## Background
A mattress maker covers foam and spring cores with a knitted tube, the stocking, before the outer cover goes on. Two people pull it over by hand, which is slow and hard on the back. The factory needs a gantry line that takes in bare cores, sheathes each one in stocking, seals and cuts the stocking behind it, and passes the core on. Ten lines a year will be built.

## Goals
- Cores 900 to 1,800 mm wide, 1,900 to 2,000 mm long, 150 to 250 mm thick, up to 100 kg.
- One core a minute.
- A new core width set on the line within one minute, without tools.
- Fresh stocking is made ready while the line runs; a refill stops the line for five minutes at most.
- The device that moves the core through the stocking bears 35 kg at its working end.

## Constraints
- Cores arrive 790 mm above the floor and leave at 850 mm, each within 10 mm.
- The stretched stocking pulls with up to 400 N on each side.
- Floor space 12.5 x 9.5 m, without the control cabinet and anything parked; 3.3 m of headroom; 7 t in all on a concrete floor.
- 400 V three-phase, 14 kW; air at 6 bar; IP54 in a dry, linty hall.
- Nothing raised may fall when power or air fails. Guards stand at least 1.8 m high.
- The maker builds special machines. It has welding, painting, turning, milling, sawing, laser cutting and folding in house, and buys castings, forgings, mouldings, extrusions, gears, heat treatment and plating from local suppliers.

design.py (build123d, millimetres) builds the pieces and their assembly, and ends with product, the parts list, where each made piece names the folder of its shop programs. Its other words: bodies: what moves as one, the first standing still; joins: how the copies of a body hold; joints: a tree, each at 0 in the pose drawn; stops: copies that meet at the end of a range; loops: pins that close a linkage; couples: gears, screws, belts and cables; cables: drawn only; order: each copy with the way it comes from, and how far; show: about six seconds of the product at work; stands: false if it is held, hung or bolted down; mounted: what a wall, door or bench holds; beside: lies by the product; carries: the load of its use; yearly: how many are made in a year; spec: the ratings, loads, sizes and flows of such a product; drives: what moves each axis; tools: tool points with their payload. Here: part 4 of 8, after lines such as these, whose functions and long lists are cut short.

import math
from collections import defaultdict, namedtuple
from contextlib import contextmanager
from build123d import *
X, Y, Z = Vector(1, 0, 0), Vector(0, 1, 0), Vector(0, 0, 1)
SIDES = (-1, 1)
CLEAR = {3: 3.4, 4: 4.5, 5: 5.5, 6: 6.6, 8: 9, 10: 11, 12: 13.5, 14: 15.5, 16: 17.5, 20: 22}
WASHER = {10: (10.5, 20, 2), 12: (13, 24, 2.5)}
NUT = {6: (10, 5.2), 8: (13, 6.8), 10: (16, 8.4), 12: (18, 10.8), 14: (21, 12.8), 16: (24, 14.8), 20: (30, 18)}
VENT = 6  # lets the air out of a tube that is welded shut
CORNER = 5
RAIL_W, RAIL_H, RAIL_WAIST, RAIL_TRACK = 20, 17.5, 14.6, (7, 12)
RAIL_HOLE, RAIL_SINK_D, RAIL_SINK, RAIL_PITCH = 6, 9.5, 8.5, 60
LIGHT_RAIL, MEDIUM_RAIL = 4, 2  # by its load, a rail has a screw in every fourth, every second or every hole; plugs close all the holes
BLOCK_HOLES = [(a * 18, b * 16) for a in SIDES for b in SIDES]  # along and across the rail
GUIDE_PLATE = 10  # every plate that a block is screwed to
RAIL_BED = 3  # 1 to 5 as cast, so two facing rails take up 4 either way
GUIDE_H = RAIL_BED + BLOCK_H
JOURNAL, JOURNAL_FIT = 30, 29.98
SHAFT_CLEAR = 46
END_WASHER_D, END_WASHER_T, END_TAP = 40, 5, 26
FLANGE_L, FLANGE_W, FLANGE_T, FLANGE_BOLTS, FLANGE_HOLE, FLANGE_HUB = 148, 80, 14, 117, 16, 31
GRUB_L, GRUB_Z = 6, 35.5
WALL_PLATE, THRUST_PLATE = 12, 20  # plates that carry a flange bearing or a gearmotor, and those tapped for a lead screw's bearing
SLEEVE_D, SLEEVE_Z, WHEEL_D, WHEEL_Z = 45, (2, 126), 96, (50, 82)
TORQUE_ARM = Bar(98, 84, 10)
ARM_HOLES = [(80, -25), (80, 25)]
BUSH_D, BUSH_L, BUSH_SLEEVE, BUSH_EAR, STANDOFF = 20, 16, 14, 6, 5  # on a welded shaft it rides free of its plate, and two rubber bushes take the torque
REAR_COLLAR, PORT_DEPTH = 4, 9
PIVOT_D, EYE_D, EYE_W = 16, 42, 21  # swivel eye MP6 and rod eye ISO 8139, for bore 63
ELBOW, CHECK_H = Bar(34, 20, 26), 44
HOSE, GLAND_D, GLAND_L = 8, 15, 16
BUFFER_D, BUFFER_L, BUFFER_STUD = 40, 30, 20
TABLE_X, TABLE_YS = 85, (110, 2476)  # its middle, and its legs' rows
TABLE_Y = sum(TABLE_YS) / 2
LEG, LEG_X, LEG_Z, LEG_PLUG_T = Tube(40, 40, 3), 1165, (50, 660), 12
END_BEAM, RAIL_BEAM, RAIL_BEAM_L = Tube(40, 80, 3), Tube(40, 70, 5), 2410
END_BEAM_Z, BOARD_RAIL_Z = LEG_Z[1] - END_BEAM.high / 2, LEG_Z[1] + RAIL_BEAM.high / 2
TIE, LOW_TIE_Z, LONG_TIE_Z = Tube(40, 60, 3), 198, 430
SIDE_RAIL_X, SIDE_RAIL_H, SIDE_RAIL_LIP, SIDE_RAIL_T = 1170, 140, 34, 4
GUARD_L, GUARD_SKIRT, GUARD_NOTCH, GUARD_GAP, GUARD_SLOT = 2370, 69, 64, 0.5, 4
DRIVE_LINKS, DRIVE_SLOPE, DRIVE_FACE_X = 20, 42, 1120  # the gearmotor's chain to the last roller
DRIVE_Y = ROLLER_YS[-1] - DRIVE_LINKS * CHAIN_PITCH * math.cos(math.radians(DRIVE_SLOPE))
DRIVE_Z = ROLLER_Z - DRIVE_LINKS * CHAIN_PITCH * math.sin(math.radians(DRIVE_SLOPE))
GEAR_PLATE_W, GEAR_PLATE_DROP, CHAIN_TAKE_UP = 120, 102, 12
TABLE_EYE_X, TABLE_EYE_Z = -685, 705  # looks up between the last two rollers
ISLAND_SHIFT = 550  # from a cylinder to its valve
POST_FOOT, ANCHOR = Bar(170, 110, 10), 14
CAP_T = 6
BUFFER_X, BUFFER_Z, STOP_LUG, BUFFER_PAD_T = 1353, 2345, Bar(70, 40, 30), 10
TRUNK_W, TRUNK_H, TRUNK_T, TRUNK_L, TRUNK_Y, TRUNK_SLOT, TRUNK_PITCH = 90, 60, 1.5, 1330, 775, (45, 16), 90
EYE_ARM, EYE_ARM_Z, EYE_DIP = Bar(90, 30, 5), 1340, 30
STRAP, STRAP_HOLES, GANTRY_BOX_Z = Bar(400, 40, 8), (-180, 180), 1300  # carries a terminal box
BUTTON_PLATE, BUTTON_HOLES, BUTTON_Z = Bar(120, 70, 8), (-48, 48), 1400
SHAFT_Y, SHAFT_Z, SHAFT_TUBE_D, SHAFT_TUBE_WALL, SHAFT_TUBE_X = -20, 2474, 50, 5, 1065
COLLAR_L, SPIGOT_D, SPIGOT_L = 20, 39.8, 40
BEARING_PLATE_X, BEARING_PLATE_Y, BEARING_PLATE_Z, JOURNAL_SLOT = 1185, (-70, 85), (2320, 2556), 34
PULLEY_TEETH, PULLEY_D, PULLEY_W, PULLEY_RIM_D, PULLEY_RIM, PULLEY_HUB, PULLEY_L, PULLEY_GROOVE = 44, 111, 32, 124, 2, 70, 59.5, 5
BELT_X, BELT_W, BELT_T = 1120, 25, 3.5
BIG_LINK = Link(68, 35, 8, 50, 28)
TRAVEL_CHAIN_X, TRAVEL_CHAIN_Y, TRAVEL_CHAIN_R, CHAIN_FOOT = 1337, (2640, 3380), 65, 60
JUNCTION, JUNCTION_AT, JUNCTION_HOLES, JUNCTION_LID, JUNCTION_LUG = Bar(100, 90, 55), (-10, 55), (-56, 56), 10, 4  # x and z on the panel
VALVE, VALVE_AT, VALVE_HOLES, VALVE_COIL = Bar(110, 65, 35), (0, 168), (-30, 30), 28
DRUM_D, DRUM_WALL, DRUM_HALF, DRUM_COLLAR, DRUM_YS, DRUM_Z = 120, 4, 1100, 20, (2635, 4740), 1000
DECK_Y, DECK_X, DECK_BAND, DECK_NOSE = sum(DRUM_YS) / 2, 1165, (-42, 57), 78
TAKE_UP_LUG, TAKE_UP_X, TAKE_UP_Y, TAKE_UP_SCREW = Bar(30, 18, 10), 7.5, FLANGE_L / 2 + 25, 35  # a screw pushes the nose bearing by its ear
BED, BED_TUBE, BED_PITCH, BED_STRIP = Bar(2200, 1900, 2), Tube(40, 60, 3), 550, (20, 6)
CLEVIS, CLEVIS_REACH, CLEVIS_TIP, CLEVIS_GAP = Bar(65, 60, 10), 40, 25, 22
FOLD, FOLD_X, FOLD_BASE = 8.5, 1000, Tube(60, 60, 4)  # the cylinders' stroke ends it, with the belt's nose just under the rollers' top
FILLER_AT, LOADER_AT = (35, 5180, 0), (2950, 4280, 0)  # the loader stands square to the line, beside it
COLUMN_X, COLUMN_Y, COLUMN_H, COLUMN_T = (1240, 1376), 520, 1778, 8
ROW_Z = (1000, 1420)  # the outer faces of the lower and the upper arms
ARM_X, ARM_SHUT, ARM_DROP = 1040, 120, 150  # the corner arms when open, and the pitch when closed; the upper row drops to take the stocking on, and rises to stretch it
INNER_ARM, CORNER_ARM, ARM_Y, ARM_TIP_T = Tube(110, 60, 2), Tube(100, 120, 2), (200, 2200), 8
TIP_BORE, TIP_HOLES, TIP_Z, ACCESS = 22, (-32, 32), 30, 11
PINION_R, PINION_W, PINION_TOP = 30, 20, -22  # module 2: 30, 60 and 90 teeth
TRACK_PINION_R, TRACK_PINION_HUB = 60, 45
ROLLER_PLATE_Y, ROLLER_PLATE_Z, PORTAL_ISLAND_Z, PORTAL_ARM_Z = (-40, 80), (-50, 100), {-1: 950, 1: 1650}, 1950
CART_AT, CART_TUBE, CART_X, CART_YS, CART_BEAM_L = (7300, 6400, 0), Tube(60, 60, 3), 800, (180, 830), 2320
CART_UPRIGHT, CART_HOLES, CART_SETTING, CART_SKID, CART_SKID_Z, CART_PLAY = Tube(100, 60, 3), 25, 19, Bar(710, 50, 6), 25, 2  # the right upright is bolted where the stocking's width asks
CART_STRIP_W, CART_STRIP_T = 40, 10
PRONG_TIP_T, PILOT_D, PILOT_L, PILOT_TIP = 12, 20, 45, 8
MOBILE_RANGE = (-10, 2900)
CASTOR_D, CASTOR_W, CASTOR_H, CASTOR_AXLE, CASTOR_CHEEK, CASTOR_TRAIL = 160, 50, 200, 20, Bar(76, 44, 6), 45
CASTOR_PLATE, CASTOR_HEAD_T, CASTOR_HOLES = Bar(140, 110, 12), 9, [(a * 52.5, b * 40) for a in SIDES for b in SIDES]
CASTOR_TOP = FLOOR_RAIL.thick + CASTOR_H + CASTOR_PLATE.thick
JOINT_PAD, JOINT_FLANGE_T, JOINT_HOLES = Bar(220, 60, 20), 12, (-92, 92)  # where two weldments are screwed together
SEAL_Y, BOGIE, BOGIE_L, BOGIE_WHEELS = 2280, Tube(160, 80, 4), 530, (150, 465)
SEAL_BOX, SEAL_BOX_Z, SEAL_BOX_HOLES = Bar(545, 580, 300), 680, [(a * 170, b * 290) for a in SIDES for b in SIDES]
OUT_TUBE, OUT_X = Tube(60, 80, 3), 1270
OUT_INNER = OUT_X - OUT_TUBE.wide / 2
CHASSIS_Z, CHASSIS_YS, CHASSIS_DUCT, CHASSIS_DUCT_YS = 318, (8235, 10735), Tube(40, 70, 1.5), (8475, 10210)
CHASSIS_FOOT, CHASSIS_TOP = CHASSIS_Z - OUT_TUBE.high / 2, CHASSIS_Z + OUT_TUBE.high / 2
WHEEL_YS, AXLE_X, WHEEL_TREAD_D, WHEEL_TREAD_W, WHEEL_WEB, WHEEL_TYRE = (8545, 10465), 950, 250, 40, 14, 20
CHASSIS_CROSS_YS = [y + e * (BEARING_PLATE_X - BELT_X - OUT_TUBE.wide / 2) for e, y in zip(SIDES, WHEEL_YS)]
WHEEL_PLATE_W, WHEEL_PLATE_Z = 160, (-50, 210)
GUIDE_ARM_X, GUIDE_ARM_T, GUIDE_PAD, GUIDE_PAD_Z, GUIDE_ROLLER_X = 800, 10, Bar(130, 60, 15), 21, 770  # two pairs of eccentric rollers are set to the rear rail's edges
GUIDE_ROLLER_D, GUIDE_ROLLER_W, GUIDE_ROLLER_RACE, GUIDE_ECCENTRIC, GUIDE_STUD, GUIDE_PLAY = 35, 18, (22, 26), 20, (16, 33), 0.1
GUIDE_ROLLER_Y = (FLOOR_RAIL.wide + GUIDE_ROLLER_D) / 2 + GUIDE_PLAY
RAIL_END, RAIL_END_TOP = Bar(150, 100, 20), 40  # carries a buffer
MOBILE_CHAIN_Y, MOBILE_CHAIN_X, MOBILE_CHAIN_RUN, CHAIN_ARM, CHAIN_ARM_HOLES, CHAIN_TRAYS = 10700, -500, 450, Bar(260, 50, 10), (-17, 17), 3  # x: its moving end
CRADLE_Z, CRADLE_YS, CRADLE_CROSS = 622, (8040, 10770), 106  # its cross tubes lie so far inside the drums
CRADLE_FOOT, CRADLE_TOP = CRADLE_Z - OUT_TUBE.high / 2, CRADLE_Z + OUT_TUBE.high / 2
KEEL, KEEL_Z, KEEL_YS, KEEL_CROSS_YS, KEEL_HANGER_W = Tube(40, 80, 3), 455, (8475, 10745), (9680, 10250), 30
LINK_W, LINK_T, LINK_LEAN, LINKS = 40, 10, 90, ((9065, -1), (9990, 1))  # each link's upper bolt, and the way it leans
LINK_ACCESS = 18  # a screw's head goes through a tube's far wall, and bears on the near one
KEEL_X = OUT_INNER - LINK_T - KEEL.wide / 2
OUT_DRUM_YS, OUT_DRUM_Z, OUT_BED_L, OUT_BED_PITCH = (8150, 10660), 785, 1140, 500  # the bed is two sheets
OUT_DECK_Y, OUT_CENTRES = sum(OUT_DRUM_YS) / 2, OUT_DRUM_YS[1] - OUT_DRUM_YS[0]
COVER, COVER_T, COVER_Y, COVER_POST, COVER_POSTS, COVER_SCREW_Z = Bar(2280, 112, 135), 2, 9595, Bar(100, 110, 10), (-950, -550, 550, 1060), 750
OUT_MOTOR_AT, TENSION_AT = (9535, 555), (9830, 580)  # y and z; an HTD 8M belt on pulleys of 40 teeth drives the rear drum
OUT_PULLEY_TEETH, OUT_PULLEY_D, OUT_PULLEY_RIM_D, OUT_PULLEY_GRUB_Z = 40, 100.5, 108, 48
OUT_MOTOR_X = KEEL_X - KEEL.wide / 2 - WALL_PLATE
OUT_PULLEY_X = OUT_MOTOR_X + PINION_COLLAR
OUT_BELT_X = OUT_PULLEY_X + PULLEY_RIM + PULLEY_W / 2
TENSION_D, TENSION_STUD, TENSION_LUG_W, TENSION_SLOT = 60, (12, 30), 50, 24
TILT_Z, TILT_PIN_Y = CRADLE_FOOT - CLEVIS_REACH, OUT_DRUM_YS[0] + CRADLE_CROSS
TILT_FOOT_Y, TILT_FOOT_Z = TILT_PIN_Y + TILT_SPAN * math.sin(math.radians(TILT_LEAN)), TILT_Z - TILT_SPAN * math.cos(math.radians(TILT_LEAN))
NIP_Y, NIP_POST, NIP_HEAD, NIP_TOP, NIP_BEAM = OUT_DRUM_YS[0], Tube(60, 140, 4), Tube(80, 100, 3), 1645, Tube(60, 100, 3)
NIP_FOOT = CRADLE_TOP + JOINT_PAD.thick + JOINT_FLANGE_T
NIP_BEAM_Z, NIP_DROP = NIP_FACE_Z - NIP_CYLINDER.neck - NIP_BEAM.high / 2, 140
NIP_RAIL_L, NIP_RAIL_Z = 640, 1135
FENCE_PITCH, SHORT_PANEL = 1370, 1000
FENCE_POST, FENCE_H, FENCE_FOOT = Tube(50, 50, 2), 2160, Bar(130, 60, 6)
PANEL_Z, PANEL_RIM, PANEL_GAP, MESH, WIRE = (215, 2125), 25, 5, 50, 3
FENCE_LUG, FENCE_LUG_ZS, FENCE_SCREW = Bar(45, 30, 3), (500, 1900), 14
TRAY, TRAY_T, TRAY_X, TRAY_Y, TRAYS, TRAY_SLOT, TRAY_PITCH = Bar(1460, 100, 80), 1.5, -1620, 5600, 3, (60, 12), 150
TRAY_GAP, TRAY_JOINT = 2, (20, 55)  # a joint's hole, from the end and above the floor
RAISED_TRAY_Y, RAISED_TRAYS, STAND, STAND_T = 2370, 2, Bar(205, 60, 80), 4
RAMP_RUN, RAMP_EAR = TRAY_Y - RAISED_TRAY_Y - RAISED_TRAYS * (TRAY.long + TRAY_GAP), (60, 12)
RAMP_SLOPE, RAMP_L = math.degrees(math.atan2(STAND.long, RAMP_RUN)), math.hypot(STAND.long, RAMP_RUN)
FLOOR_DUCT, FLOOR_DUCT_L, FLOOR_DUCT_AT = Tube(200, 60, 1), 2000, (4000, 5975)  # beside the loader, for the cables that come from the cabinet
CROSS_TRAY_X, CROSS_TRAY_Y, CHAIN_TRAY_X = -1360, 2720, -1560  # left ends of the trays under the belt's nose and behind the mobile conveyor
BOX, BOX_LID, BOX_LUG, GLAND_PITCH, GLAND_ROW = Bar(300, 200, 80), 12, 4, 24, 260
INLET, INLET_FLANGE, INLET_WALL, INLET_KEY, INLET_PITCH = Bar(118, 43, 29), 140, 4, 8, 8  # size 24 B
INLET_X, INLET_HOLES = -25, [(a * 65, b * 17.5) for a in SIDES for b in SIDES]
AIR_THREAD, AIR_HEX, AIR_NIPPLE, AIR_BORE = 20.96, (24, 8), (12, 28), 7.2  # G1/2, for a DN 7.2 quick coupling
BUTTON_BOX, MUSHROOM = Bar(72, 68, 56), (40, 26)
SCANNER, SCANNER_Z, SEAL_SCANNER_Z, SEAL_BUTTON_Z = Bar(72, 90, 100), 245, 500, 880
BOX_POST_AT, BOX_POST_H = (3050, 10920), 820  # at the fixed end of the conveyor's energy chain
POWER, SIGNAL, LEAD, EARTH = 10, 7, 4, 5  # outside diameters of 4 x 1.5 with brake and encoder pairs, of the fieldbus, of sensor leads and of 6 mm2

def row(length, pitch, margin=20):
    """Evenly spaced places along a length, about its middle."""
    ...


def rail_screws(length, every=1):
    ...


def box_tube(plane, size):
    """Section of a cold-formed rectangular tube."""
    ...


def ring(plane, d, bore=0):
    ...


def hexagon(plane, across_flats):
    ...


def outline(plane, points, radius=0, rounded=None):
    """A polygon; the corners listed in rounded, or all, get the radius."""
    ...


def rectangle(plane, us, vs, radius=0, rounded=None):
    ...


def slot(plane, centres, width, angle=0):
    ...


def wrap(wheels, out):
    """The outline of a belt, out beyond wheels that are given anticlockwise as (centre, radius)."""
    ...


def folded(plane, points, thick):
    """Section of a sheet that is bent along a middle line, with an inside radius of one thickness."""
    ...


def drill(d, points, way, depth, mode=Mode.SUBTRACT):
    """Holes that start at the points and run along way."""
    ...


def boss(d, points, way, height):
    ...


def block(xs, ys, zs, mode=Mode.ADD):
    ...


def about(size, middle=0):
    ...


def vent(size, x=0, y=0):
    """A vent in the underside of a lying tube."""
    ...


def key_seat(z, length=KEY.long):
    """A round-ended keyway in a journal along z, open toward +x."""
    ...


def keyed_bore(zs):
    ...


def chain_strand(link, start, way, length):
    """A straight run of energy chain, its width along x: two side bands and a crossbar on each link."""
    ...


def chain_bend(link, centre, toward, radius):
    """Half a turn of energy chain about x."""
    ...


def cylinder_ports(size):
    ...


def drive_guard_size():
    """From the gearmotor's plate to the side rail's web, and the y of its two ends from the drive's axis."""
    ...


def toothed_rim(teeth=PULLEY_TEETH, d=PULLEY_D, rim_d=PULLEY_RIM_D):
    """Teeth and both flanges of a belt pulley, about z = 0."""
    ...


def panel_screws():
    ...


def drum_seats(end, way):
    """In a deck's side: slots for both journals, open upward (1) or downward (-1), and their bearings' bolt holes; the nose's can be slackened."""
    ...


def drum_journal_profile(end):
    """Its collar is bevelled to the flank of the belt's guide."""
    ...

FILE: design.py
def make_rail_end():
    """Its buffer stands at the height of the axle that meets it."""
    with BuildPart() as end:
        extrude(outline(Plane.XZ, [(0, 0), (RAIL_END.wide, 0), (RAIL_END_TOP, RAIL_END.long), (0, RAIL_END.long)], CORNER, (2, 3)), RAIL_END.thick / 2, both=True)
        drill(8, [(0, 0, d / 2) for d in (CASTOR_D, WHEEL_TREAD_D)], X, END_TAP)
    return end.part


def make_joint_plate(thick, hole):
    with BuildPart() as plate:
        extrude(rectangle(Plane.XY, about(JOINT_PAD.long), about(JOINT_PAD.wide), CORNER), thick)
        drill(hole, [(x, 0, 0) for x in JOINT_HOLES], Z, thick)
    return plate.part


def make_joint_pad():
    return make_joint_plate(JOINT_PAD.thick, 10)


def make_joint_flange():
    return make_joint_plate(JOINT_FLANGE_T, CLEAR[10] + 1)


def make_standing_tube(size, length):
    with BuildPart() as tube:
        extrude(box_tube(Plane.XY, size), length)
        drill(VENT, [(0, size.high / 2, size.high / 2)], -Y, size.wall)
    return tube.part


def make_cross_tube(size, length):
    with BuildPart() as tube:
        extrude(box_tube(Plane.YZ, size), length / 2, both=True)
        vent(size)
    return tube.part


# ---------------------------------------------------------------- stocking cart
def cart_top():
    return CASTOR_H + CASTOR_PLATE.thick + CART_TUBE.high


def make_cart_beam():
    with BuildPart() as beam:
        extrude(box_tube(Plane.YZ, CART_TUBE), CART_BEAM_L / 2, both=True)
    return beam.part


def make_cart_strip():
    """Origin on its top, over the middle of the beam; the forks are screwed to its row of threads."""
    holes = [(k - 1) * JOINT_HOLES[1] - ARM_X for k in range(CART_HOLES)]
    with BuildPart() as strip:
        block((holes[0] - CART_STRIP_W / 2, holes[-1] + CART_STRIP_W / 2), about(CART_STRIP_W), (-CART_STRIP_T, 0))
        drill(10, [(x, 0, 0) for x in holes], -Z, CART_STRIP_T)
    return strip.part


def make_cart_runner():
    return make_cross_tube(CART_TUBE, CART_YS[1] - CART_YS[0])


def make_cart_tie():
    return make_cross_tube(CART_TUBE, 2 * CART_X - CART_TUBE.wide)


def make_cart_skid():
    """Hangs from the tie and the beam, and runs along the outside of a floor guide."""
    end, top, bar = CART_SKID.long / 2, cart_top() - CART_TUBE.high, CART_SKID_Z + CART_SKID.wide
    half = [(end, CART_SKID_Z), (end, top), (end - CART_TUBE.wide, top), (end - 2 * CART_TUBE.wide, bar)]
    with BuildPart() as skid:
        extrude(outline(Plane.YZ, [*half, *[(-y, z) for y, z in half[::-1]]], 4 * CORNER, (0, 3, 4, 7)), CART_SKID.thick / 2, both=True)
    return skid.part


def make_cart_upright():
    return make_standing_tube(CART_UPRIGHT, ROW_Z[1] - ARM_DROP - cart_top() - CART_STRIP_T - JOINT_FLANGE_T)


def make_prong():
    """Origin on its outer face, in the plane of the arms' tips."""
    with BuildPart() as prong:
        extrude(box_tube(Plane((0, PRONG_TIP_T, CORNER_ARM.high / 2), x_dir=X, z_dir=-Y), CORNER_ARM), CART_YS[1] - CART_UPRIGHT.high / 2 - PRONG_TIP_T, dir=Y)
        drill(VENT, [(0, CART_YS[1] - CORNER_ARM.high, CORNER_ARM.high)], -Z, CORNER_ARM.wall)
    return prong.part


def make_prong_tip():
    with BuildPart() as tip:
        extrude(rectangle(Plane.XZ, about(CORNER_ARM.wide), (0, CORNER_ARM.high), 2 * CORNER_ARM.wall), -PRONG_TIP_T)
        drill(12, [(0, 0, TIP_Z)], Y, PRONG_TIP_T)
    return tip.part


def make_pilot_pin():
    with BuildPart() as pin:
        revolve(outline(Plane.XZ, [(0, -PRONG_TIP_T), (6, -PRONG_TIP_T), (6, 0), (PILOT_D / 2, 0), (PILOT_D / 2, PILOT_L / 3), (PILOT_TIP / 2, PILOT_L), (0, PILOT_L)]), Axis.Z)
        extrude(hexagon(Plane.XY.offset(PILOT_L), 5), -CORNER, mode=Mode.SUBTRACT)
    return pin.part


# ---------------------------------------------------------------- mobile conveyor
def make_side_tube(size, ys, bolts=()):
    """About its middle, along y; bolts: the y of the screws that clamp a link to its wall on -x."""
    with BuildPart() as tube:
        extrude(box_tube(Plane.XZ, size), (ys[1] - ys[0]) / 2, both=True)
        if bolts:
            for s, d in zip(SIDES, (CLEAR[10] + 1, LINK_ACCESS)):
                drill(d, [(s * size.wide / 2, y - sum(ys) / 2, 0) for y in bolts], -s * X, size.wall)
    return tube.part


def make_chassis_tube():
    return make_side_tube(OUT_TUBE, CHASSIS_YS)


def make_chassis_duct():
    return make_side_tube(CHASSIS_DUCT, CHASSIS_DUCT_YS)


def make_cradle_tube():
    return make_side_tube(OUT_TUBE, CRADLE_YS, [y for y, _ in LINKS])


def make_keel_tube():
    return make_side_tube(KEEL, KEEL_YS, [y + lean * LINK_LEAN for y, lean in LINKS])


def make_outfeed_cross_tube():
    return make_cross_tube(OUT_TUBE, 2 * OUT_INNER)


def make_keel_cross_tube():
    return make_cross_tube(LEG, 2 * KEEL_X - KEEL.wide)


def tow_length():
    return CHASSIS_CROSS_YS[0] - OUT_TUBE.wide / 2 - FILLER_AT[1] - SEAL_Y - COLUMN_Y - JOINT_PAD.thick - JOINT_FLANGE_T


def make_tow_tube():
    return make_cross_tube(CART_TUBE, tow_length())


def make_wheel_leg():
    return make_standing_tube(FOLD_BASE, CHASSIS_FOOT - CASTOR_TOP)


def make_pivot_post():
    return make_standing_tube(FOLD_BASE, TILT_Z - CLEVIS_REACH - CAP_T - CHASSIS_TOP)


def make_rest_post():
    return make_standing_tube(FOLD_BASE, CRADLE_FOOT - BUFFER_L - BUFFER_PAD_T - CHASSIS_TOP)


def make_rest_cap():
    with BuildPart() as cap:
        extrude(rectangle(Plane.XY, about(FOLD_BASE.wide), about(FOLD_BASE.high), CORNER), -BUFFER_PAD_T)
        drill(8, [(0, 0, 0)], -Z, BUFFER_PAD_T)
    return cap.part


def make_tilt_bracket():
    """Origin on the pin of the cylinder's foot; it hangs from the chassis' front cross tube."""
    (front, back), top, r = about(OUT_TUBE.wide, CHASSIS_CROSS_YS[0] - TILT_FOOT_Y), CHASSIS_FOOT - TILT_FOOT_Z, CLEVIS_TIP
    with BuildPart() as bracket:
        extrude(outline(Plane.YZ, [(-r, -r), (front, -r), (back, top), (front, top), (3 * r, 1.5 * r), (-r, r - CORNER)], 3 * CORNER, (0, 1, 4, 5)), CLEVIS.thick / 2, both=True)
        drill(PIVOT_D, [(-CLEVIS.thick / 2, 0, 0)], X, CLEVIS.thick)
    return bracket.part


def make_keel_link():
    centres = math.hypot(LINK_LEAN, CRADLE_Z - KEEL_Z)
    with BuildPart() as link:
        extrude(slot(Plane.XY, centres, LINK_W), LINK_T)
        drill(CLEAR[10] + 1, [(s * centres / 2, 0, 0) for s in SIDES], Z, LINK_T)
    return link.part


def make_keel_hanger():
    with BuildPart() as hanger:
        block(about(LINK_T), about(KEEL_HANGER_W), about(CRADLE_Z - KEEL_Z + KEEL.high - 4 * KEEL.wall))
    return hanger.part


def make_outfeed_side():
    """Origin on the drums' level, midway between them; its two feet stand on the cradle's cross tubes."""
    tip, (low, high), foot = OUT_CENTRES / 2 + DECK_NOSE, DECK_BAND, CRADLE_TOP - OUT_DRUM_Z
    inner, outer = about(OUT_TUBE.wide, OUT_CENTRES / 2 - CRADLE_CROSS)
    half = [(inner - OUT_TUBE.wide, low), (inner, foot), (outer, foot), (tip, low), (tip, high)]
    with BuildPart() as side:
        extrude(outline(Plane.YZ, [*half, *[(-y, z) for y, z in half[::-1]]], CORNER), WALL_PLATE / 2, both=True)
        drum_seats(OUT_CENTRES / 2, 1)
    return side.part


def make_take_up_lug():
    """Origin on its screw, which lies along y; it stands on the deck's side toward -x."""
    with BuildPart() as lug:
        extrude(rectangle(Plane.XZ, (-TAKE_UP_X, TAKE_UP_LUG.wide - TAKE_UP_X), about(TAKE_UP_LUG.long), CORNER, (1, 2)), TAKE_UP_LUG.thick / 2, both=True)
        drill(8, [(0, -TAKE_UP_LUG.thick / 2, 0)], Y, TAKE_UP_LUG.thick)
    return lug.part


def make_outfeed_bed():
    with BuildPart() as bed:
        extrude(rectangle(Plane.XY, about(BED.long), about(OUT_BED_L), CORNER), -BED.thick)
    return bed.part


def cover_line():
    t = COVER_T / 2
    return [(t, -COVER.thick), (t, -t), (COVER_T - COVER.wide, -t)]


def make_deck_cover():
    """Origin on its posts' faces, level with the bed."""
    with BuildPart() as cover:
        extrude(folded(Plane.XZ, cover_line(), COVER_T), COVER.long / 2, both=True)
        for y in COVER_POSTS:
            extrude(slot(Plane.YZ.shift_origin((0, y, COVER_SCREW_Z - OUT_DRUM_Z - DRUM_D / 2)), 2 * GUARD_SLOT, CLEAR[6]), COVER_T, mode=Mode.SUBTRACT)
    return cover.part


def make_cover_post():
    with BuildPart() as post:
        extrude(rectangle(Plane.YZ, about(COVER_POST.long), (0, COVER_POST.wide), 2 * CORNER, (2, 3)), -COVER_POST.thick)
        drill(6, [(0, 0, COVER_SCREW_Z - CRADLE_TOP)], -X, COVER_POST.thick)
    return post.part


def make_keel_motor_plate():
    """Origin on the drive's axis"""
    with BuildPart() as plate:
        extrude(rectangle(Plane.YZ, about(GEAR_PLATE_W), (KEEL_Z - KEEL.high / 2 + 2 * KEEL.wall - OUT_MOTOR_AT[1], FLANGE_W / 2), 2 * CORNER), -WALL_PLATE)
        drill(SHAFT_CLEAR, [(0, 0, 0)], -X, WALL_PLATE)
        drill(10, [(0, v, -u) for u, v in ARM_HOLES], -X, WALL_PLATE)
    return plate.part


def make_tension_lug():
    """Origin on the roller's stud, which is set in its slot."""
    with BuildPart() as lug:
        extrude(rectangle(Plane.YZ, about(TENSION_LUG_W), (KEEL_Z - TENSION_AT[1], TENSION_SLOT + 2 * CORNER), 2 * CORNER), -WALL_PLATE)
        extrude(slot(Plane.YZ.shift_origin((0, 0, TENSION_SLOT)), 3 * TENSION_SLOT, CLEAR[12], 90), -WALL_PLATE, mode=Mode.SUBTRACT)
    return lug.part


def tension_zs():
    """The roller's faces, from its lug."""
    return about(PULLEY_W, OUT_BELT_X - OUT_MOTOR_X - WALL_PLATE)


def make_tension_stud():
    """Its shoulder lies on z = 0."""
    (near, far), (d, length) = tension_zs(), TENSION_STUD
    with BuildPart() as stud:
        boss(GUIDE_ROLLER_RACE[0], [(0, 0, 0)], Z, far)
        boss(GUIDE_ROLLER_RACE[1], [(0, 0, near + CORNER)], Z, PULLEY_W - 2 * CORNER)
        boss(d, [(0, 0, 0)], -Z, length)
        extrude(hexagon(Plane.XY.offset(far), 8), -CORNER, mode=Mode.SUBTRACT)
    return stud.part


def make_tension_roller():
    near = tension_zs()[0]
    with BuildPart() as roller:
        extrude(ring(Plane.XY.offset(near), TENSION_D, GUIDE_ROLLER_RACE[0] + 0.08), PULLEY_W)
        drill(GUIDE_ROLLER_RACE[1] + 0.08, [(0, 0, near + CORNER - 0.04)], Z, PULLEY_W - 2 * CORNER + 0.08)
    return roller.part


def make_outfeed_pulley():
    """About the middle of its teeth; its hub stands toward +z."""
    start = -PULLEY_W / 2 - PULLEY_RIM
    with BuildPart() as pulley:
        toothed_rim(OUT_PULLEY_TEETH, OUT_PULLEY_D, OUT_PULLEY_RIM_D)
        boss(TRACK_PINION_HUB, [(0, 0, start)], Z, 3 * PINION_W)
        keyed_bore((start, start + 3 * PINION_W))
        drill(6, [(0, 0, start + OUT_PULLEY_GRUB_Z)], Y, TRACK_PINION_HUB)
    return pulley.part


def make_pulley_journal():
    start = OUT_PULLEY_X - DRUM_HALF
    with BuildPart() as journal:
        revolve(outline(Plane.XZ, drum_journal_profile(start + 3 * PINION_W)), Axis.Z)
        key_seat(start + 1.5 * PINION_W)
    return journal.part


def make_drum_drive_belt():
    """Origin on the gearmotor's pulley, x along the line."""
    drum, roller = [Vector(p) - Vector(OUT_MOTOR_AT) for p in ((OUT_DRUM_YS[1], OUT_DRUM_Z), TENSION_AT)]
    wheels = [(Vector(), OUT_PULLEY_D / 2), (roller, TENSION_D / 2), (drum, OUT_PULLEY_D / 2)]
    with BuildPart() as belt:
        extrude(wrap(wheels, BELT_T), BELT_W / 2, both=True)
        extrude(wrap(wheels, 0), BELT_W / 2, both=True, mode=Mode.SUBTRACT)
    return belt.part


def make_nip_post():
    with BuildPart() as post:
        extrude(box_tube(Plane.XY, NIP_POST), NIP_TOP - NIP_FOOT)
        drill(5, [(NIP_POST.wide / 2, 0, NIP_RAIL_Z - NIP_FOOT + z) for z in rail_screws(NIP_RAIL_L, MEDIUM_RAIL)], -X, NIP_POST.wall)
    return post.part


def make_nip_head():
    return make_cross_tube(NIP_HEAD, 2 * OUT_INNER)


def make_nip_beam():
    return make_cross_tube(NIP_BEAM, 2 * (OUT_INNER - GUIDE_H - GUIDE_PLATE))


def make_nip_plate():
    """Origin on the roller's axis; it hangs under the beam."""
    low, top = ROLLER_PLATE_Z[0], NIP_DROP - NIP_BEAM.high / 2
    half = [(DECK_NOSE, low), (DECK_NOSE, -low / 2), (NIP_BEAM.wide / 2, top)]
    with BuildPart() as plate:
        extrude(outline(Plane.YZ, [*half, *[(-y, z) for y, z in half[::-1]]], 2 * CORNER, (0, 1, 4, 5)), WALL_PLATE / 2, both=True)
        extrude(slot(Plane.YZ.shift_origin((0, 0, low)), -2 * low, JOURNAL_SLOT, 90), WALL_PLATE, both=True, mode=Mode.SUBTRACT)
        drill(CLEAR[14], [(-WALL_PLATE / 2, s * FLANGE_BOLTS / 2, 0) for s in SIDES], X, WALL_PLATE)
    return plate.part


def make_wheel_plate():
    """Origin on the axle"""
    low = WHEEL_PLATE_Z[0]
    with BuildPart() as plate:
        extrude(rectangle(Plane.XZ, about(WHEEL_PLATE_W), WHEEL_PLATE_Z, 2 * CORNER), WALL_PLATE / 2, both=True)
        extrude(slot(Plane.XZ.shift_origin((0, 0, low)), -2 * low, JOURNAL_SLOT, 90), WALL_PLATE, both=True, mode=Mode.SUBTRACT)
        drill(CLEAR[14], [(s * FLANGE_BOLTS / 2, -WALL_PLATE / 2, 0) for s in SIDES], Y, WALL_PLATE)
        drill(10, [(v, -WALL_PLATE / 2, u) for u, v in ARM_HOLES], Y, WALL_PLATE)
    return plate.part


def make_wheel():
    hub = SHAFT_TUBE_X + COLLAR_L - BELT_X
    with BuildPart() as wheel:
        extrude(ring(Plane.XY, WHEEL_TREAD_D, WHEEL_TREAD_D - 2 * WHEEL_TYRE), WHEEL_TREAD_W / 2, both=True)
        extrude(ring(Plane.XY, WHEEL_TREAD_D - WHEEL_TYRE), WHEEL_WEB / 2, both=True)
        boss(PULLEY_HUB, [(0, 0, hub)], Z, PULLEY_L)
        keyed_bore((hub, hub + PULLEY_L))
    return wheel.part


def make_guide_arm():
    """Origin on the floor, under the rail that guides."""
    half, foot, tube = GUIDE_PAD.long / 2, GUIDE_PAD_Z + GUIDE_PAD.thick, about(OUT_TUBE.wide, CHASSIS_CROSS_YS[1] - WHEEL_YS[1])
    with BuildPart() as arm:
        extrude(outline(Plane.YZ, [(-half, foot), (half, foot), (tube[1], CHASSIS_FOOT), (tube[0], CHASSIS_FOOT)]), GUIDE_ARM_T / 2, both=True)
    return arm.part


def make_guide_pad():
    """Origin between its two rollers; the arm stands on its +x edge."""
    edge = GUIDE_ARM_X + GUIDE_ARM_T - GUIDE_ROLLER_X
    with BuildPart() as pad:
        extrude(rectangle(Plane.XY, (edge - GUIDE_PAD.wide - CORNER, edge), about(GUIDE_PAD.long), CORNER), GUIDE_PAD.thick)
        drill(GUIDE_ECCENTRIC, [(0, s * GUIDE_ROLLER_Y, 0) for s in SIDES], Z, GUIDE_PAD.thick)
    return pad.part


def make_guide_roller_stud():
    """Its shoulder lies on z = 0."""
    with BuildPart() as stud:
        boss(GUIDE_ROLLER_RACE[0], [(0, 0, 0)], -Z, GUIDE_ROLLER_W + 1)
        boss(GUIDE_ROLLER_RACE[1], [(0, 0, -CORNER)], -Z, GUIDE_ROLLER_W / 2)
        boss(GUIDE_ECCENTRIC - 0.03, [(0, 0, 0)], Z, GUIDE_PAD.thick - 1)
        boss(GUIDE_STUD[0], [(0, 0, 0)], Z, GUIDE_STUD[1])
        extrude(hexagon(Plane.XY.offset(GUIDE_STUD[1]), 8), -CORNER, mode=Mode.SUBTRACT)
    return stud.part


def make_guide_roller_ring():
    with BuildPart() as roller:
        extrude(ring(Plane.XY.offset(-1), GUIDE_ROLLER_D, GUIDE_ROLLER_RACE[0] + 0.08), -GUIDE_ROLLER_W)
        drill(GUIDE_ROLLER_RACE[1] + 0.08, [(0, 0, 0.04 - CORNER)], -Z, GUIDE_ROLLER_W / 2 + 0.08)
    return roller.part


def make_chain_arm():
    """Origin on its underside, over the energy chain."""
    with BuildPart() as arm:
        block(about(CHAIN_ARM.wide), (BIG_LINK.wide / 2 - CHAIN_ARM.long, BIG_LINK.wide / 2), (0, CHAIN_ARM.thick))
        drill(CLEAR[6], [(0, y, 0) for y in CHAIN_ARM_HOLES], Z, CHAIN_ARM.thick)
    return arm.part


def mobile_chain_top():
    return CHASSIS_FOOT - CHAIN_ARM.thick


def mobile_chain_anchor():
    """Its foot is anchored to the floor beyond its trays."""
    return CHAIN_TRAY_X + CHAIN_TRAYS * (TRAY.long + TRAY_GAP) + CHAIN_FOOT / 2


def make_mobile_chain_strand():
    """The run that lies in the tray, along y from its anchor; it is drawn as long as it ever gets"""
    link, bend = BIG_LINK, mobile_chain_anchor() - MOBILE_CHAIN_X + MOBILE_CHAIN_RUN
    with BuildPart() as chain:
        block(about(link.wide), about(CHAIN_FOOT), (-TRAY_T, link.wall / 2))
        chain_strand(link, (0, CHAIN_FOOT / 2, link.high / 2), Y, bend - MOBILE_RANGE[0] - CHAIN_FOOT / 2)
        block(about(link.wide - 2 * link.wall), (bend - MOBILE_RANGE[1], bend - MOBILE_RANGE[0]), (link.wall, link.high), Mode.SUBTRACT)  # where the bend begins
        drill(CLEAR[8], [(0, 0, -TRAY_T)], Z, link.wall)
    return chain.part


def make_mobile_chain_loop():
    """The upper run, along y from its screws, and the bend"""
    link, gap = BIG_LINK, mobile_chain_top() - TRAY_T - BIG_LINK.high
    with BuildPart() as chain:
        block(about(link.wide), about(CHAIN_FOOT), (-link.wall, 0))
        chain_strand(link, (0, CHAIN_FOOT / 2, -link.high / 2), Y, MOBILE_CHAIN_RUN - CHAIN_FOOT / 2)
        add(chain_bend(link, (0, MOBILE_CHAIN_RUN, -(link.high + gap) / 2), Y, gap / 2))
        split(bisect_by=Plane((0, 0, GUARD_GAP - gap), z_dir=Z))
        drill(6, [(x, 0, 0) for x in CHAIN_ARM_HOLES], -Z, link.wall)
    return chain.part


# ---------------------------------------------------------------- fence
def end_post_screws():
    return [(FENCE_POST.wide / 2, FENCE_POST.high / 2, z + a) for z in (SCANNER_Z, BUTTON_Z) for a in BUTTON_HOLES]


def make_fence_post(end=False):
    """Its panels are screwed to the face on x = 0; an end post carries a stop button and a scanner toward +y."""
    with BuildPart() as post:
        extrude(box_tube(Plane.XY.shift_origin((FENCE_POST.wide / 2, 0, 0)), FENCE_POST), FENCE_H)
        extrude(rectangle(Plane.XY.offset(FENCE_H), (0, FENCE_POST.wide), about(FENCE_POST.high), 2 * FENCE_POST.wall), FENCE_POST.wall)
        extrude(rectangle(Plane.XY, about(FENCE_FOOT.long, FENCE_POST.wide / 2), about(FENCE_FOOT.wide), CORNER), FENCE_FOOT.thick)
        drill(ANCHOR, [(FENCE_POST.wide / 2 + s * FENCE_POST.wide, 0, 0) for s in SIDES], Z, FENCE_FOOT.thick)
        for z in FENCE_LUG_ZS:
            boss(12, [(0, s * FENCE_SCREW, z) for s in SIDES], X, 12)  # rivet nuts
            drill(6, [(0, s * FENCE_SCREW, z) for s in SIDES], X, 12)
        if end:
            boss(10, end_post_screws(), -Y, 12)
            drill(5, end_post_screws(), -Y, 12)
    return post.part


def make_fence_panel(pitch=FENCE_PITCH):
    wide, high, middle = pitch - FENCE_POST.high - 2 * PANEL_GAP, PANEL_Z[1] - PANEL_Z[0], sum(PANEL_Z) / 2
    inside = (wide - 2 * PANEL_RIM, high - 2 * PANEL_RIM)
    with BuildPart() as panel:
        block((0, PANEL_RIM), about(wide), PANEL_Z)
        block((0, PANEL_RIM), about(inside[0]), about(inside[1], middle), Mode.SUBTRACT)
        with Locations(*[(PANEL_RIM / 2 + 1.1 * WIRE / 2, y, middle) for y in row(inside[0], MESH)]):
            Box(WIRE, WIRE, inside[1])
        with Locations(*[(PANEL_RIM / 2 - 1.1 * WIRE / 2, 0, middle + z) for z in row(inside[1], MESH)]):
            Box(WIRE, inside[0], WIRE)
        for s in SIDES:
            for z in FENCE_LUG_ZS:
                block((-FENCE_LUG.thick, 0), about(FENCE_LUG.long, s * (wide / 2 + PANEL_GAP - 2)), about(FENCE_LUG.wide, z))
                drill(CLEAR[6], [(0, s * (pitch / 2 - FENCE_SCREW), z)], -X, FENCE_LUG.thick)
    return panel.part


def tray_line(wide=TRAY.wide):
    t = TRAY_T / 2
    return [(t - wide / 2, TRAY.thick), (t - wide / 2, t), (wide / 2 - t, t), (wide / 2 - t, TRAY.thick)]


def tray_screws():
    return [s * (TRAY.long / 2 - 130) for s in SIDES]


def tray_slots(length):
    for y in row(length, TRAY_PITCH, TRAY_SLOT[0]):
        extrude(slot(Plane((0, y, TRAY.thick / 2), x_dir=Y, z_dir=X), TRAY_SLOT[0] - TRAY_SLOT[1], TRAY_SLOT[1]), TRAY.wide, both=True, mode=Mode.SUBTRACT)

def make_floor_tray():
    with BuildPart() as tray:
        extrude(folded(Plane.XZ, tray_line(), TRAY_T), TRAY.long / 2, both=True)
        tray_slots(TRAY.long)
        drill(CLEAR[6], [(-TRAY.wide / 2, s * (TRAY.long / 2 - TRAY_JOINT[0]), TRAY_JOINT[1]) for s in SIDES], X, TRAY.wide)
        drill(CLEAR[8], [(0, y, 0) for y in tray_screws()], Z, TRAY_T)
    return tray.part


def make_floor_duct():
    """Trough and lid are drawn as one"""
    with BuildPart() as duct:
        extrude(box_tube(Plane.YZ, FLOOR_DUCT), FLOOR_DUCT_L / 2, both=True)
        for x in row(FLOOR_DUCT_L, TRAY_PITCH, TRUNK_SLOT[0]):
            extrude(slot(Plane.XZ.shift_origin((x, 0, 0)), TRUNK_SLOT[0] - TRUNK_SLOT[1], TRUNK_SLOT[1]), FLOOR_DUCT.wide, both=True, mode=Mode.SUBTRACT)
    return duct.part


def ramp_place():
    """The middle of its underside."""
    return Pos(TRAY_X, TRAY_Y - RAMP_RUN / 2, STAND.long / 2) * Rot(-RAMP_SLOPE, 0, 0)


def ramp_screws():
    return [Vector(TRAY_X, TRAY_Y + TRAY_JOINT[0], TRAY_JOINT[1]), Vector(TRAY_X, TRAY_Y - RAMP_RUN - TRAY_GAP - TRAY_JOINT[0], STAND.long + TRAY_JOINT[1])]


def make_tray_ramp():
    """Its walls lap those of the trays; at the top they reach beyond its floor."""
    wide, top = TRAY.wide + 2 * TRAY_T, -RAMP_L / 2
    with BuildPart() as ramp:
        extrude(folded(Plane.XZ.offset(-RAMP_L / 2 + TRAY_GAP), tray_line(wide), TRAY_T), RAMP_L + RAMP_EAR[0] - TRAY_GAP)
        block(about(wide), (top - RAMP_EAR[0], top + TRAY_GAP), (0, RAMP_EAR[1]), Mode.SUBTRACT)
        tray_slots(RAMP_L)
        drill(CLEAR[6], [(ramp_place().inverse() * Pos(p - X * wide / 2)).position for p in ramp_screws()], X, wide)
    return ramp.part


def stand_line():
    t, half = STAND_T / 2, STAND.thick / 2
    return [(half, t), (t - half, t), (t - half, STAND.long - t), (half, STAND.long - t)]


def make_tray_stand():
    with BuildPart() as stand:
        extrude(folded(Plane.XZ, stand_line(), STAND_T), STAND.wide / 2, both=True)
        drill(CLEAR[8], [(0, 0, 0)], Z, STAND.long)
    return stand.part


# ---------------------------------------------------------------- wiring
def box_glands(size):
    return row(min(size.wide, GLAND_ROW), GLAND_PITCH, GLAND_L)


def enclosure(size):
    """A steel box with its lid, and glands in its top and bottom."""
    extrude(rectangle(Plane.XY, about(size.wide), about(size.long), CORNER), size.thick - BOX_LID)
    extrude(rectangle(Plane.XY.offset(size.thick - BOX_LID), about(size.wide - 4), about(size.long - 4), CORNER), BOX_LID)
    for side in SIDES:
        boss(GLAND_D + 3, [(x, side * size.long / 2, size.thick / 2) for x in box_glands(size)], side * Y, GLAND_L)


def inlet_point(size, side):
    """Power at -1, signals at 0, air at 1."""
    return Vector(INLET_X, side * size.long / 4, size.thick)


def inlet_screws(size):
    return [inlet_point(size, side) + Vector(p) for side in (-1, 0) for p in INLET_HOLES]


def make_inlet(pin, columns, rows):
    with BuildPart() as inlet:
        extrude(rectangle(Plane.XY, about(INLET_FLANGE), about(INLET.wide), 2), INLET_WALL)
        extrude(rectangle(Plane.XY, about(INLET.long), about(INLET.wide), CORNER), INLET.thick)
        block(about(INLET.long - 2 * INLET_WALL), about(INLET.wide - 2 * INLET_WALL), (INLET_WALL, INLET.thick), Mode.SUBTRACT)
        block(about(INLET_KEY), about(INLET_WALL, INLET_WALL - INLET.wide / 2), (0, INLET.thick))
        with Locations((0, 0, INLET_WALL)), GridLocations(INLET_PITCH, INLET_PITCH, columns, rows):
            Cylinder(pin / 2, INLET.thick / 2, align=(Align.CENTER, Align.CENTER, Align.MIN))
        drill(CLEAR[4], [(*p, 0) for p in INLET_HOLES], Z, INLET_WALL)
    return inlet.part


def make_air_inlet():
    with BuildPart() as inlet:
        boss(AIR_THREAD, [(0, 0, 0)], -Z, PORT_DEPTH)
        extrude(hexagon(Plane.XY, AIR_HEX[0]), AIR_HEX[1])
        boss(AIR_NIPPLE[0], [(0, 0, 0)], Z, AIR_NIPPLE[1])
        drill(AIR_BORE, [(0, 0, -PORT_DEPTH)], Z, PORT_DEPTH + AIR_NIPPLE[1])
    return inlet.part


def make_terminal_box():
    with BuildPart() as box:
        enclosure(BOX)
        drill(4, inlet_screws(BOX), -Z, BOX_LID)
        drill(AIR_THREAD, [inlet_point(BOX, 1)], -Z, BOX_LID)
        block(about(STRAP.wide - 10), about(STRAP.long - 10), (0, BOX_LUG))
        drill(CLEAR[6], [(0, y, 0) for y in STRAP_HOLES], Z, BOX_LUG)
    return box.part


def make_box_post():
    return make_standing_tube(CART_TUBE, BOX_POST_H)


def make_seal_transformer():
    with BuildPart() as box:
        enclosure(SEAL_BOX)
        for x in {x for x, _ in SEAL_BOX_HOLES}:
            block(about(STRAP.wide, x), about(SEAL_BOX.long + 60), (0, BOX_LUG))
        drill(CLEAR[8], [(*p, 0) for p in SEAL_BOX_HOLES], Z, BOX_LUG)
    return box.part


def button_lugs(size):
    """Two fixing lugs, and a gland on each side: the safety bus passes through."""
    block(about(14), about(BUTTON_PLATE.long - 10), (0, BOX_LUG))
    drill(CLEAR[5], [(0, y, 0) for y in BUTTON_HOLES], Z, BOX_LUG)
    for side in SIDES:
        boss(GLAND_D, [(side * size.wide / 2, -GLAND_L, BUTTON_BOX.thick / 2)], side * X, GLAND_L)


def make_stop_box():
    with BuildPart() as box:
        extrude(rectangle(Plane.XY, about(BUTTON_BOX.wide), about(BUTTON_BOX.long), CORNER), BUTTON_BOX.thick)
        button_lugs(BUTTON_BOX)
    return box.part


def make_scanner():
    """Its back lies on z = 0; its window sweeps round y."""
    r, top = SCANNER.wide / 2, SCANNER.long / 2
    with BuildPart() as scanner:
        extrude(rectangle(Plane.XY, about(SCANNER.wide), (-top, 0), CORNER), SCANNER.thick)
        revolve(outline(Plane.XY.offset(SCANNER.thick - r), [(0, 0), (r - 3 * CORNER, 0), (r - CORNER, top - CORNER), (r - CORNER, top), (0, top)]), Axis((0, 0, SCANNER.thick - r), Y))
        button_lugs(SCANNER)
    return scanner.part


def make_stop_button():
    d, high = MUSHROOM
    with BuildPart() as button:
        boss(d, [(0, 0, BUTTON_BOX.thick + high / 2)], Z, high / 2)
        fillet(button.edges().group_by(Axis.Z)[-1], 2 * CORNER)
        boss(0.6 * d, [(0, 0, BUTTON_BOX.thick)], Z, high / 2)
    return button.part


# ---------------------------------------------------------------- where each copy goes, in the order of assembly
PLACES, BODIES, FASTENERS = defaultdict(list), defaultdict(list, frame=[]), {}
JOINS, JOINTS, COUPLES, STOPS, LOOPS, DRIVES, MOUNTED, CABLES = [], [], [], [], [], [], [], []
STEPS, EARTHS, SENSORS, REEDS, BUTTONS, SCANNERS = [[]], {}, {}, {}, {}, {}
BUSHED = ("Travel gearmotor case", "Belt gearmotor case", "Axle gearmotor case", "Gather gearmotor case", "Gather gearmotor left case")
MOBILE = "mobile conveyor"  # the body that the sealing portal and the conveyor's chassis make up
STANDARDS = {"Cap screw": "ISO4762", "Button screw": "ISO7380", "Sunk screw": "ISO10642", "Bolt": "ISO4017", "Set screw": "ISO4026", "Nut": "ISO4032", "Lock nut": "ISO7040", "Washer": "ISO7089"}


def at(point, up=Z, along=None):
    """A place with the piece's z along up, and its x along along."""
    along = along or (Y if abs(Vector(up).X) > 0.9 else X)
    return Plane(point, x_dir=along, z_dir=up).location


def spot(place, *point):
    return (place * Pos(*point)).position


def axis_of(place, way=Z):
    return spot(place, way) - place.position


def moved(point, **to):
    return Vector(*[to.get(name, value) for name, value in zip("xyz", point)])


def copy_of(name, place, body):
    PLACES[name].append(place)
    BODIES[body].append(f"{name}-{len(PLACES[name])}")
    return BODIES[body][-1]


def step(copies, way, travel):
    """way: a direction, several moves from the place outward, or how a belt is laid."""
    if isinstance(way, str):
        STEPS[-1].append({"put": copies, "in_place": way})
    elif isinstance(way, list):
        STEPS[-1].append({"put": copies, "path": [list(move) for move in way]})
    else:
        STEPS[-1].append({"put": copies, "from": list(way), "travel": travel})


def put(name, place, way=Z, travel=200, body="frame", **joins):
    """One copy: where it sits, the way it comes from, and the copies that it is joined to."""
    copy = copy_of(name, place, body)
    step([copy], way, travel)
    JOINS.extend([copy, other, how] for how, others in joins.items() for other in ([others] if isinstance(others, str) else others))
    return copy


def put_unit(parts, place, way, travel):
    """The parts of a bought unit, as (name, body), in one step."""
    copies = [copy_of(name, place, body) for name, body in parts]
    step(copies, way, travel)
    return copies


def screws(kind, d, length, points, way, body="frame", then=()):
    """Screws whose heads face way; then: further moves that take them out of a corner."""
    name = f"{kind} M{d}x{length}"
    FASTENERS[name] = {"bought": f"{STANDARDS[kind]} M{d}x{length}"}
    copies = [copy_of(name, at(p, way), body) for p in points]
    step(copies, [way * (length + 5), *then] if then else way, length + 5)
    return copies


def nuts(d, points, way, body="frame", travel=30, then=(), kind="Nut"):
    """Nuts, lock nuts or washers."""
    FASTENERS[f"{kind} M{d}"] = {"bought": f"{STANDARDS[kind]} M{d}"}
    step([copy_of(f"{kind} M{d}", at(p, way), body) for p in points], [way * travel, *then] if then else way, travel)


@contextmanager
def aside(name, way, travel):
    """What is put inside this block is built on the bench, and goes in as one."""
    STEPS.append([])
    yield
    steps = STEPS.pop()
    STEPS[-1].append({"group": name, "steps": steps})
    step([f"@{name}"], way, travel)


def joint(name, kind, on, point, axis, travel=None, moves=None, **more):
    JOINTS.append({"name": name, "type": kind, "on": on, "moves": moves or name, "at": list(point), "axis": list(axis), **({"range": list(travel)} if travel else {}), **more})


def put_rail(name, place, length, body="frame", every=1, then=()):
    put(f"{name} bed", place, "poured", body=body)
    rail = put(name, place, [40 * axis_of(place), *then] if then else axis_of(place), 40, body)
    screws("Cap screw", 5, 20, [spot(place, x, 0, RAIL_BED + RAIL_H - RAIL_SINK) for x in rail_screws(length, every)], axis_of(place), body, then)
    return rail


def block_screws(place, body, then=(), shimmed=False):
    screws("Cap screw", 5, 20 if shimmed else 16, [spot(place, a, b, GUIDE_H + GUIDE_PLATE) for a, b in BLOCK_HOLES], axis_of(place), body, then)


def put_bearing(place, turning, body="frame", way=None, travel=200):
    put_unit([("Flange bearing", body), ("Bearing insert", turning)], place, way or axis_of(place), travel)


def grub_screw(place, turning):
    """Locks a bearing's insert on its shaft."""
    screws("Set screw", 6, GRUB_L, [spot(place, 0, JOURNAL_FIT / 2 + GRUB_L, GRUB_Z)], axis_of(place, Y), turning)


def bearing_bolts(place, body="frame"):
    screws("Bolt", 14, 30, [spot(place, s * FLANGE_BOLTS / 2, 0, FLANGE_T) for s in SIDES], axis_of(place), body)


def bearing_through_bolts(place, body="frame"):
    """From behind the plate, where a wheel or drum stands before the bearing."""
    way = axis_of(place)
    screws("Bolt", 14, 40, [spot(place, s * FLANGE_BOLTS / 2, 0, -WALL_PLATE) for s in SIDES], -way, body)
    for s in SIDES:
        nuts(14, [spot(place, s * FLANGE_BOLTS / 2, 0, FLANGE_T)], way, body, 15, [60 * s * axis_of(place, X)])


def put_gearmotor(name, place, turning, body="frame", then=(), slotted=False, case="case"):
    """slotted: it is bolted through slots, which take up its chain."""
    way = axis_of(place)
    halves = [(f"{name} {case}", body), (f"{name} output", turning)]
    if f"{name} {case}" in BUSHED:
        with aside(f"{turning} gearmotor", way, 150):
            parts = put_unit(halves, place, way, 140)
            for p in ARM_HOLES:
                put("Torque bush", place * Pos(*p, TORQUE_ARM.thick / 2), -way, 30, body, press=parts[0])
        screws("Cap screw", 10, 30, [spot(place, *p, TORQUE_ARM.thick + STANDOFF) for p in ARM_HOLES], way, body, then)
        return parts
    parts = put_unit(halves, place, way, 140)
    screws("Cap screw", 10, 35 if slotted else 20, [spot(place, *p, TORQUE_ARM.thick) for p in ARM_HOLES], way, body, then)
    if slotted:
        nuts(10, [spot(place, *p, -WALL_PLATE) for p in ARM_HOLES], -way, body, 15, kind="Washer")
        nuts(10, [spot(place, *p, -WALL_PLATE - WASHER[10][2]) for p in ARM_HOLES], -way, body, 15)
    return parts


def put_end_washer(place, turning):
    """Washer and screw that keep a gearmotor on its journal."""
    put("End washer", place * Pos(0, 0, SLEEVE_Z[1]), axis_of(place), 30, turning)
    screws("Bolt", 10, 25, [spot(place, 0, 0, SLEEVE_Z[1] + END_WASHER_T)], axis_of(place), turning)


def put_key(place, shaft, turning, name="Key"):
    put(name, place, axis_of(place, X), 20, turning, press=shaft)


def put_foot(point):
    """A levelling foot with its lock nut, screwed up into a plug."""
    with aside(f"foot {len(PLACES['Levelling foot']) + 1}", -Z, 80):
        MOUNTED.append(put("Levelling foot", at(point)))
        nuts(12, [Vector(point) + (LEG_Z[0] - LEG_PLUG_T - NUT[12][1]) * Z], Z, travel=80)


def put_earth_tab(name, point, out, wire, onto, body="frame"):
    """It stands out from the frame along out, and its wire leaves along wire."""
    EARTHS[name] = at(point, out.cross(wire), out)
    put("Earth tab", EARTHS[name], out, 60, body, weld=onto)


def put_flow_controls(name, size, place, body, loaded=None):
    """Both ports' flow controls, gives the two hose ends. The port that holds a weight up has a check valve in it, which the other port's air opens."""
    ends, tops = [], []
    for k, port in enumerate(cylinder_ports(size)):
        fitting = place * at(port, X, -Z if port[2] > -size.cap else -Y)
        put(f"{name} with check" if k == loaded else name, fitting, axis_of(fitting), 20, body)
        ends.append([body, list(spot(fitting, ELBOW.long - ELBOW.wide / 2, 0, ELBOW.thick * 0.6)), list(axis_of(fitting, X))])
        tops.append([spot(fitting, 0, 0, CHECK_H if k == loaded else ELBOW.thick), spot(fitting, 0, 0, CHECK_H + 7 * LEAD)])
    if loaded is not None:
        cable(LEAD, body, *tops[0], *tops[1][::-1])
    return ends


def put_reeds(axis, size, cylinder, case, body, side=-1):
    """A switch over the piston at each end of its stroke, on the cylinder's face toward that side of its y."""
    REEDS[axis] = [cylinder * at((size.square / 6, side * (size.square / 2 - 3), -size.body / 2 - z), side * Y, Z) for z in (0, size.stroke)]
    for place in REEDS[axis]:
        put("Reed switch", place, axis_of(place), 20, body, clamp=case)


def put_switch_lug(place, way, onto, body="frame"):
    """Gives the place of its sensor."""
    put("Switch lug", place, way, 100, body, weld=onto)
    return place * Pos(EYE_ARM.long - EYE_ARM.wide / 2, 0, EYE_ARM.thick)


def put_sensor(name, place, body="frame", kind="Photo eye"):
    SENSORS[name] = place
    put(kind, place, axis_of(place), 20, body)


def put_button(name, place, body="frame"):
    BUTTONS[name] = place
    put_unit([("Stop box", body), ("Stop button", body)], place, axis_of(place), 60)
    screws("Cap screw", 5, 10, [spot(place, 0, y, BOX_LUG) for y in BUTTON_HOLES], axis_of(place), body)


def put_scanner(name, place, body="frame"):
    SCANNERS[name] = place
    put("Scanner", place, axis_of(place), 60, body)
    screws("Cap screw", 5, 10, [spot(place, 0, y, BOX_LUG) for y in BUTTON_HOLES], axis_of(place), body)


def put_valve_island(place, body="frame", then=(), valve="Valve"):
    """A valve and its I/O box on the panel at that place."""
    front = -axis_of(place, Y)
    put(valve, place * at((VALVE_AT[0], 0, VALVE_AT[1]), -Y), front, 60, body)
    screws("Cap screw", 5, 40, [spot(place, x, -VALVE.thick, z) for x, z in panel_screws()[:2]], front, body, then)
    put("Junction box", place * at((JUNCTION_AT[0], 0, JUNCTION_AT[1]), -Y), front, 80, body)
    screws("Cap screw", 5, 10, [spot(place, x, -JUNCTION_LUG, z) for x, z in panel_screws()[2:]], front, body, [60 * front])


def copies(name, piece):
    return [place * piece for place in PLACES[name]]


def table_point(x, y, z):
    return Vector(TABLE_X + x, y, z)


TABLE_ISLAND = at(table_point(-LEG_X, TABLE_Y + ISLAND_SHIFT, LONG_TIE_Z - TIE.high / 2), -Z, Y)


def put_table_frame(leg, leg_z, tie_z, body="frame", shift=Vector()):
    """What the roller table is welded from; gives the legs, and the end beams, low ties, long ties and side rails by their sides,"""
    def place(x, y, z, **way):
        return at(table_point(x, y, z) + shift, **way)

    ends, legs, ties, rail_beams = dict(zip(SIDES, TABLE_YS)), {}, {}, {}
    beams = {-1: put("Table end beam", place(0, ends[-1], END_BEAM_Z), body=body)}
    for s in SIDES:
        legs[s, -1] = put(leg, place(s * LEG_X, ends[-1], leg_z), s * X, body=body, weld=beams[-1])
    long_ties = {s: put("Table long tie", place(s * LEG_X, TABLE_Y, LONG_TIE_Z), body=body, weld=legs[s, -1]) for s in SIDES}
    for s in SIDES:
        legs[s, 1] = put(leg, place(s * LEG_X, ends[1], leg_z, along=-X), Y, body=body, weld=long_ties[s])
    beams[1] = put("Table end beam", place(0, ends[1], END_BEAM_Z), body=body, weld=[legs[s, 1] for s in SIDES])
    for e, y in ends.items():
        ties[e] = put("Table low tie", place(0, y, tie_z), e * Y, body=body, weld=[legs[s, e] for s in SIDES])
        rail_beams[e] = put("Table rail beam", place(0, y, BOARD_RAIL_Z, up=-e * Z), body=body, weld=[legs[s, e] for s in SIDES] + [beams[e]])
    rails = {s: put("Side rail", place(s * SIDE_RAIL_X, TABLE_Y, LEG_Z[1], along=s * X), body=body, weld=rail_beams.values()) for s in SIDES}
    plate = put("Roller motor plate", place(DRIVE_FACE_X, DRIVE_Y, DRIVE_Z), -Y, body=body, weld=beams[1])
    put("Drive guard end", place(DRIVE_FACE_X + WALL_PLATE, DRIVE_Y + drive_guard_size()[1][0], LEG_Z[1]), body=body, weld=plate)
    put("Chain trough", place(SIDE_RAIL_X, TABLE_Y, LEG_Z[1] + SIDE_RAIL_H), body=body, weld=[rails[1], plate])
    eye = put_switch_lug(place(TABLE_EYE_X, ends[1] - RAIL_BEAM.wide / 2, TABLE_EYE_Z, up=-Z, along=-Y), -Y, rail_beams[1], body)
    return legs, beams, ties, long_ties, rails, eye


def tray_middles(count):
    return [TRAY.long / 2 + k * (TRAY.long + TRAY_GAP) for k in range(count)]
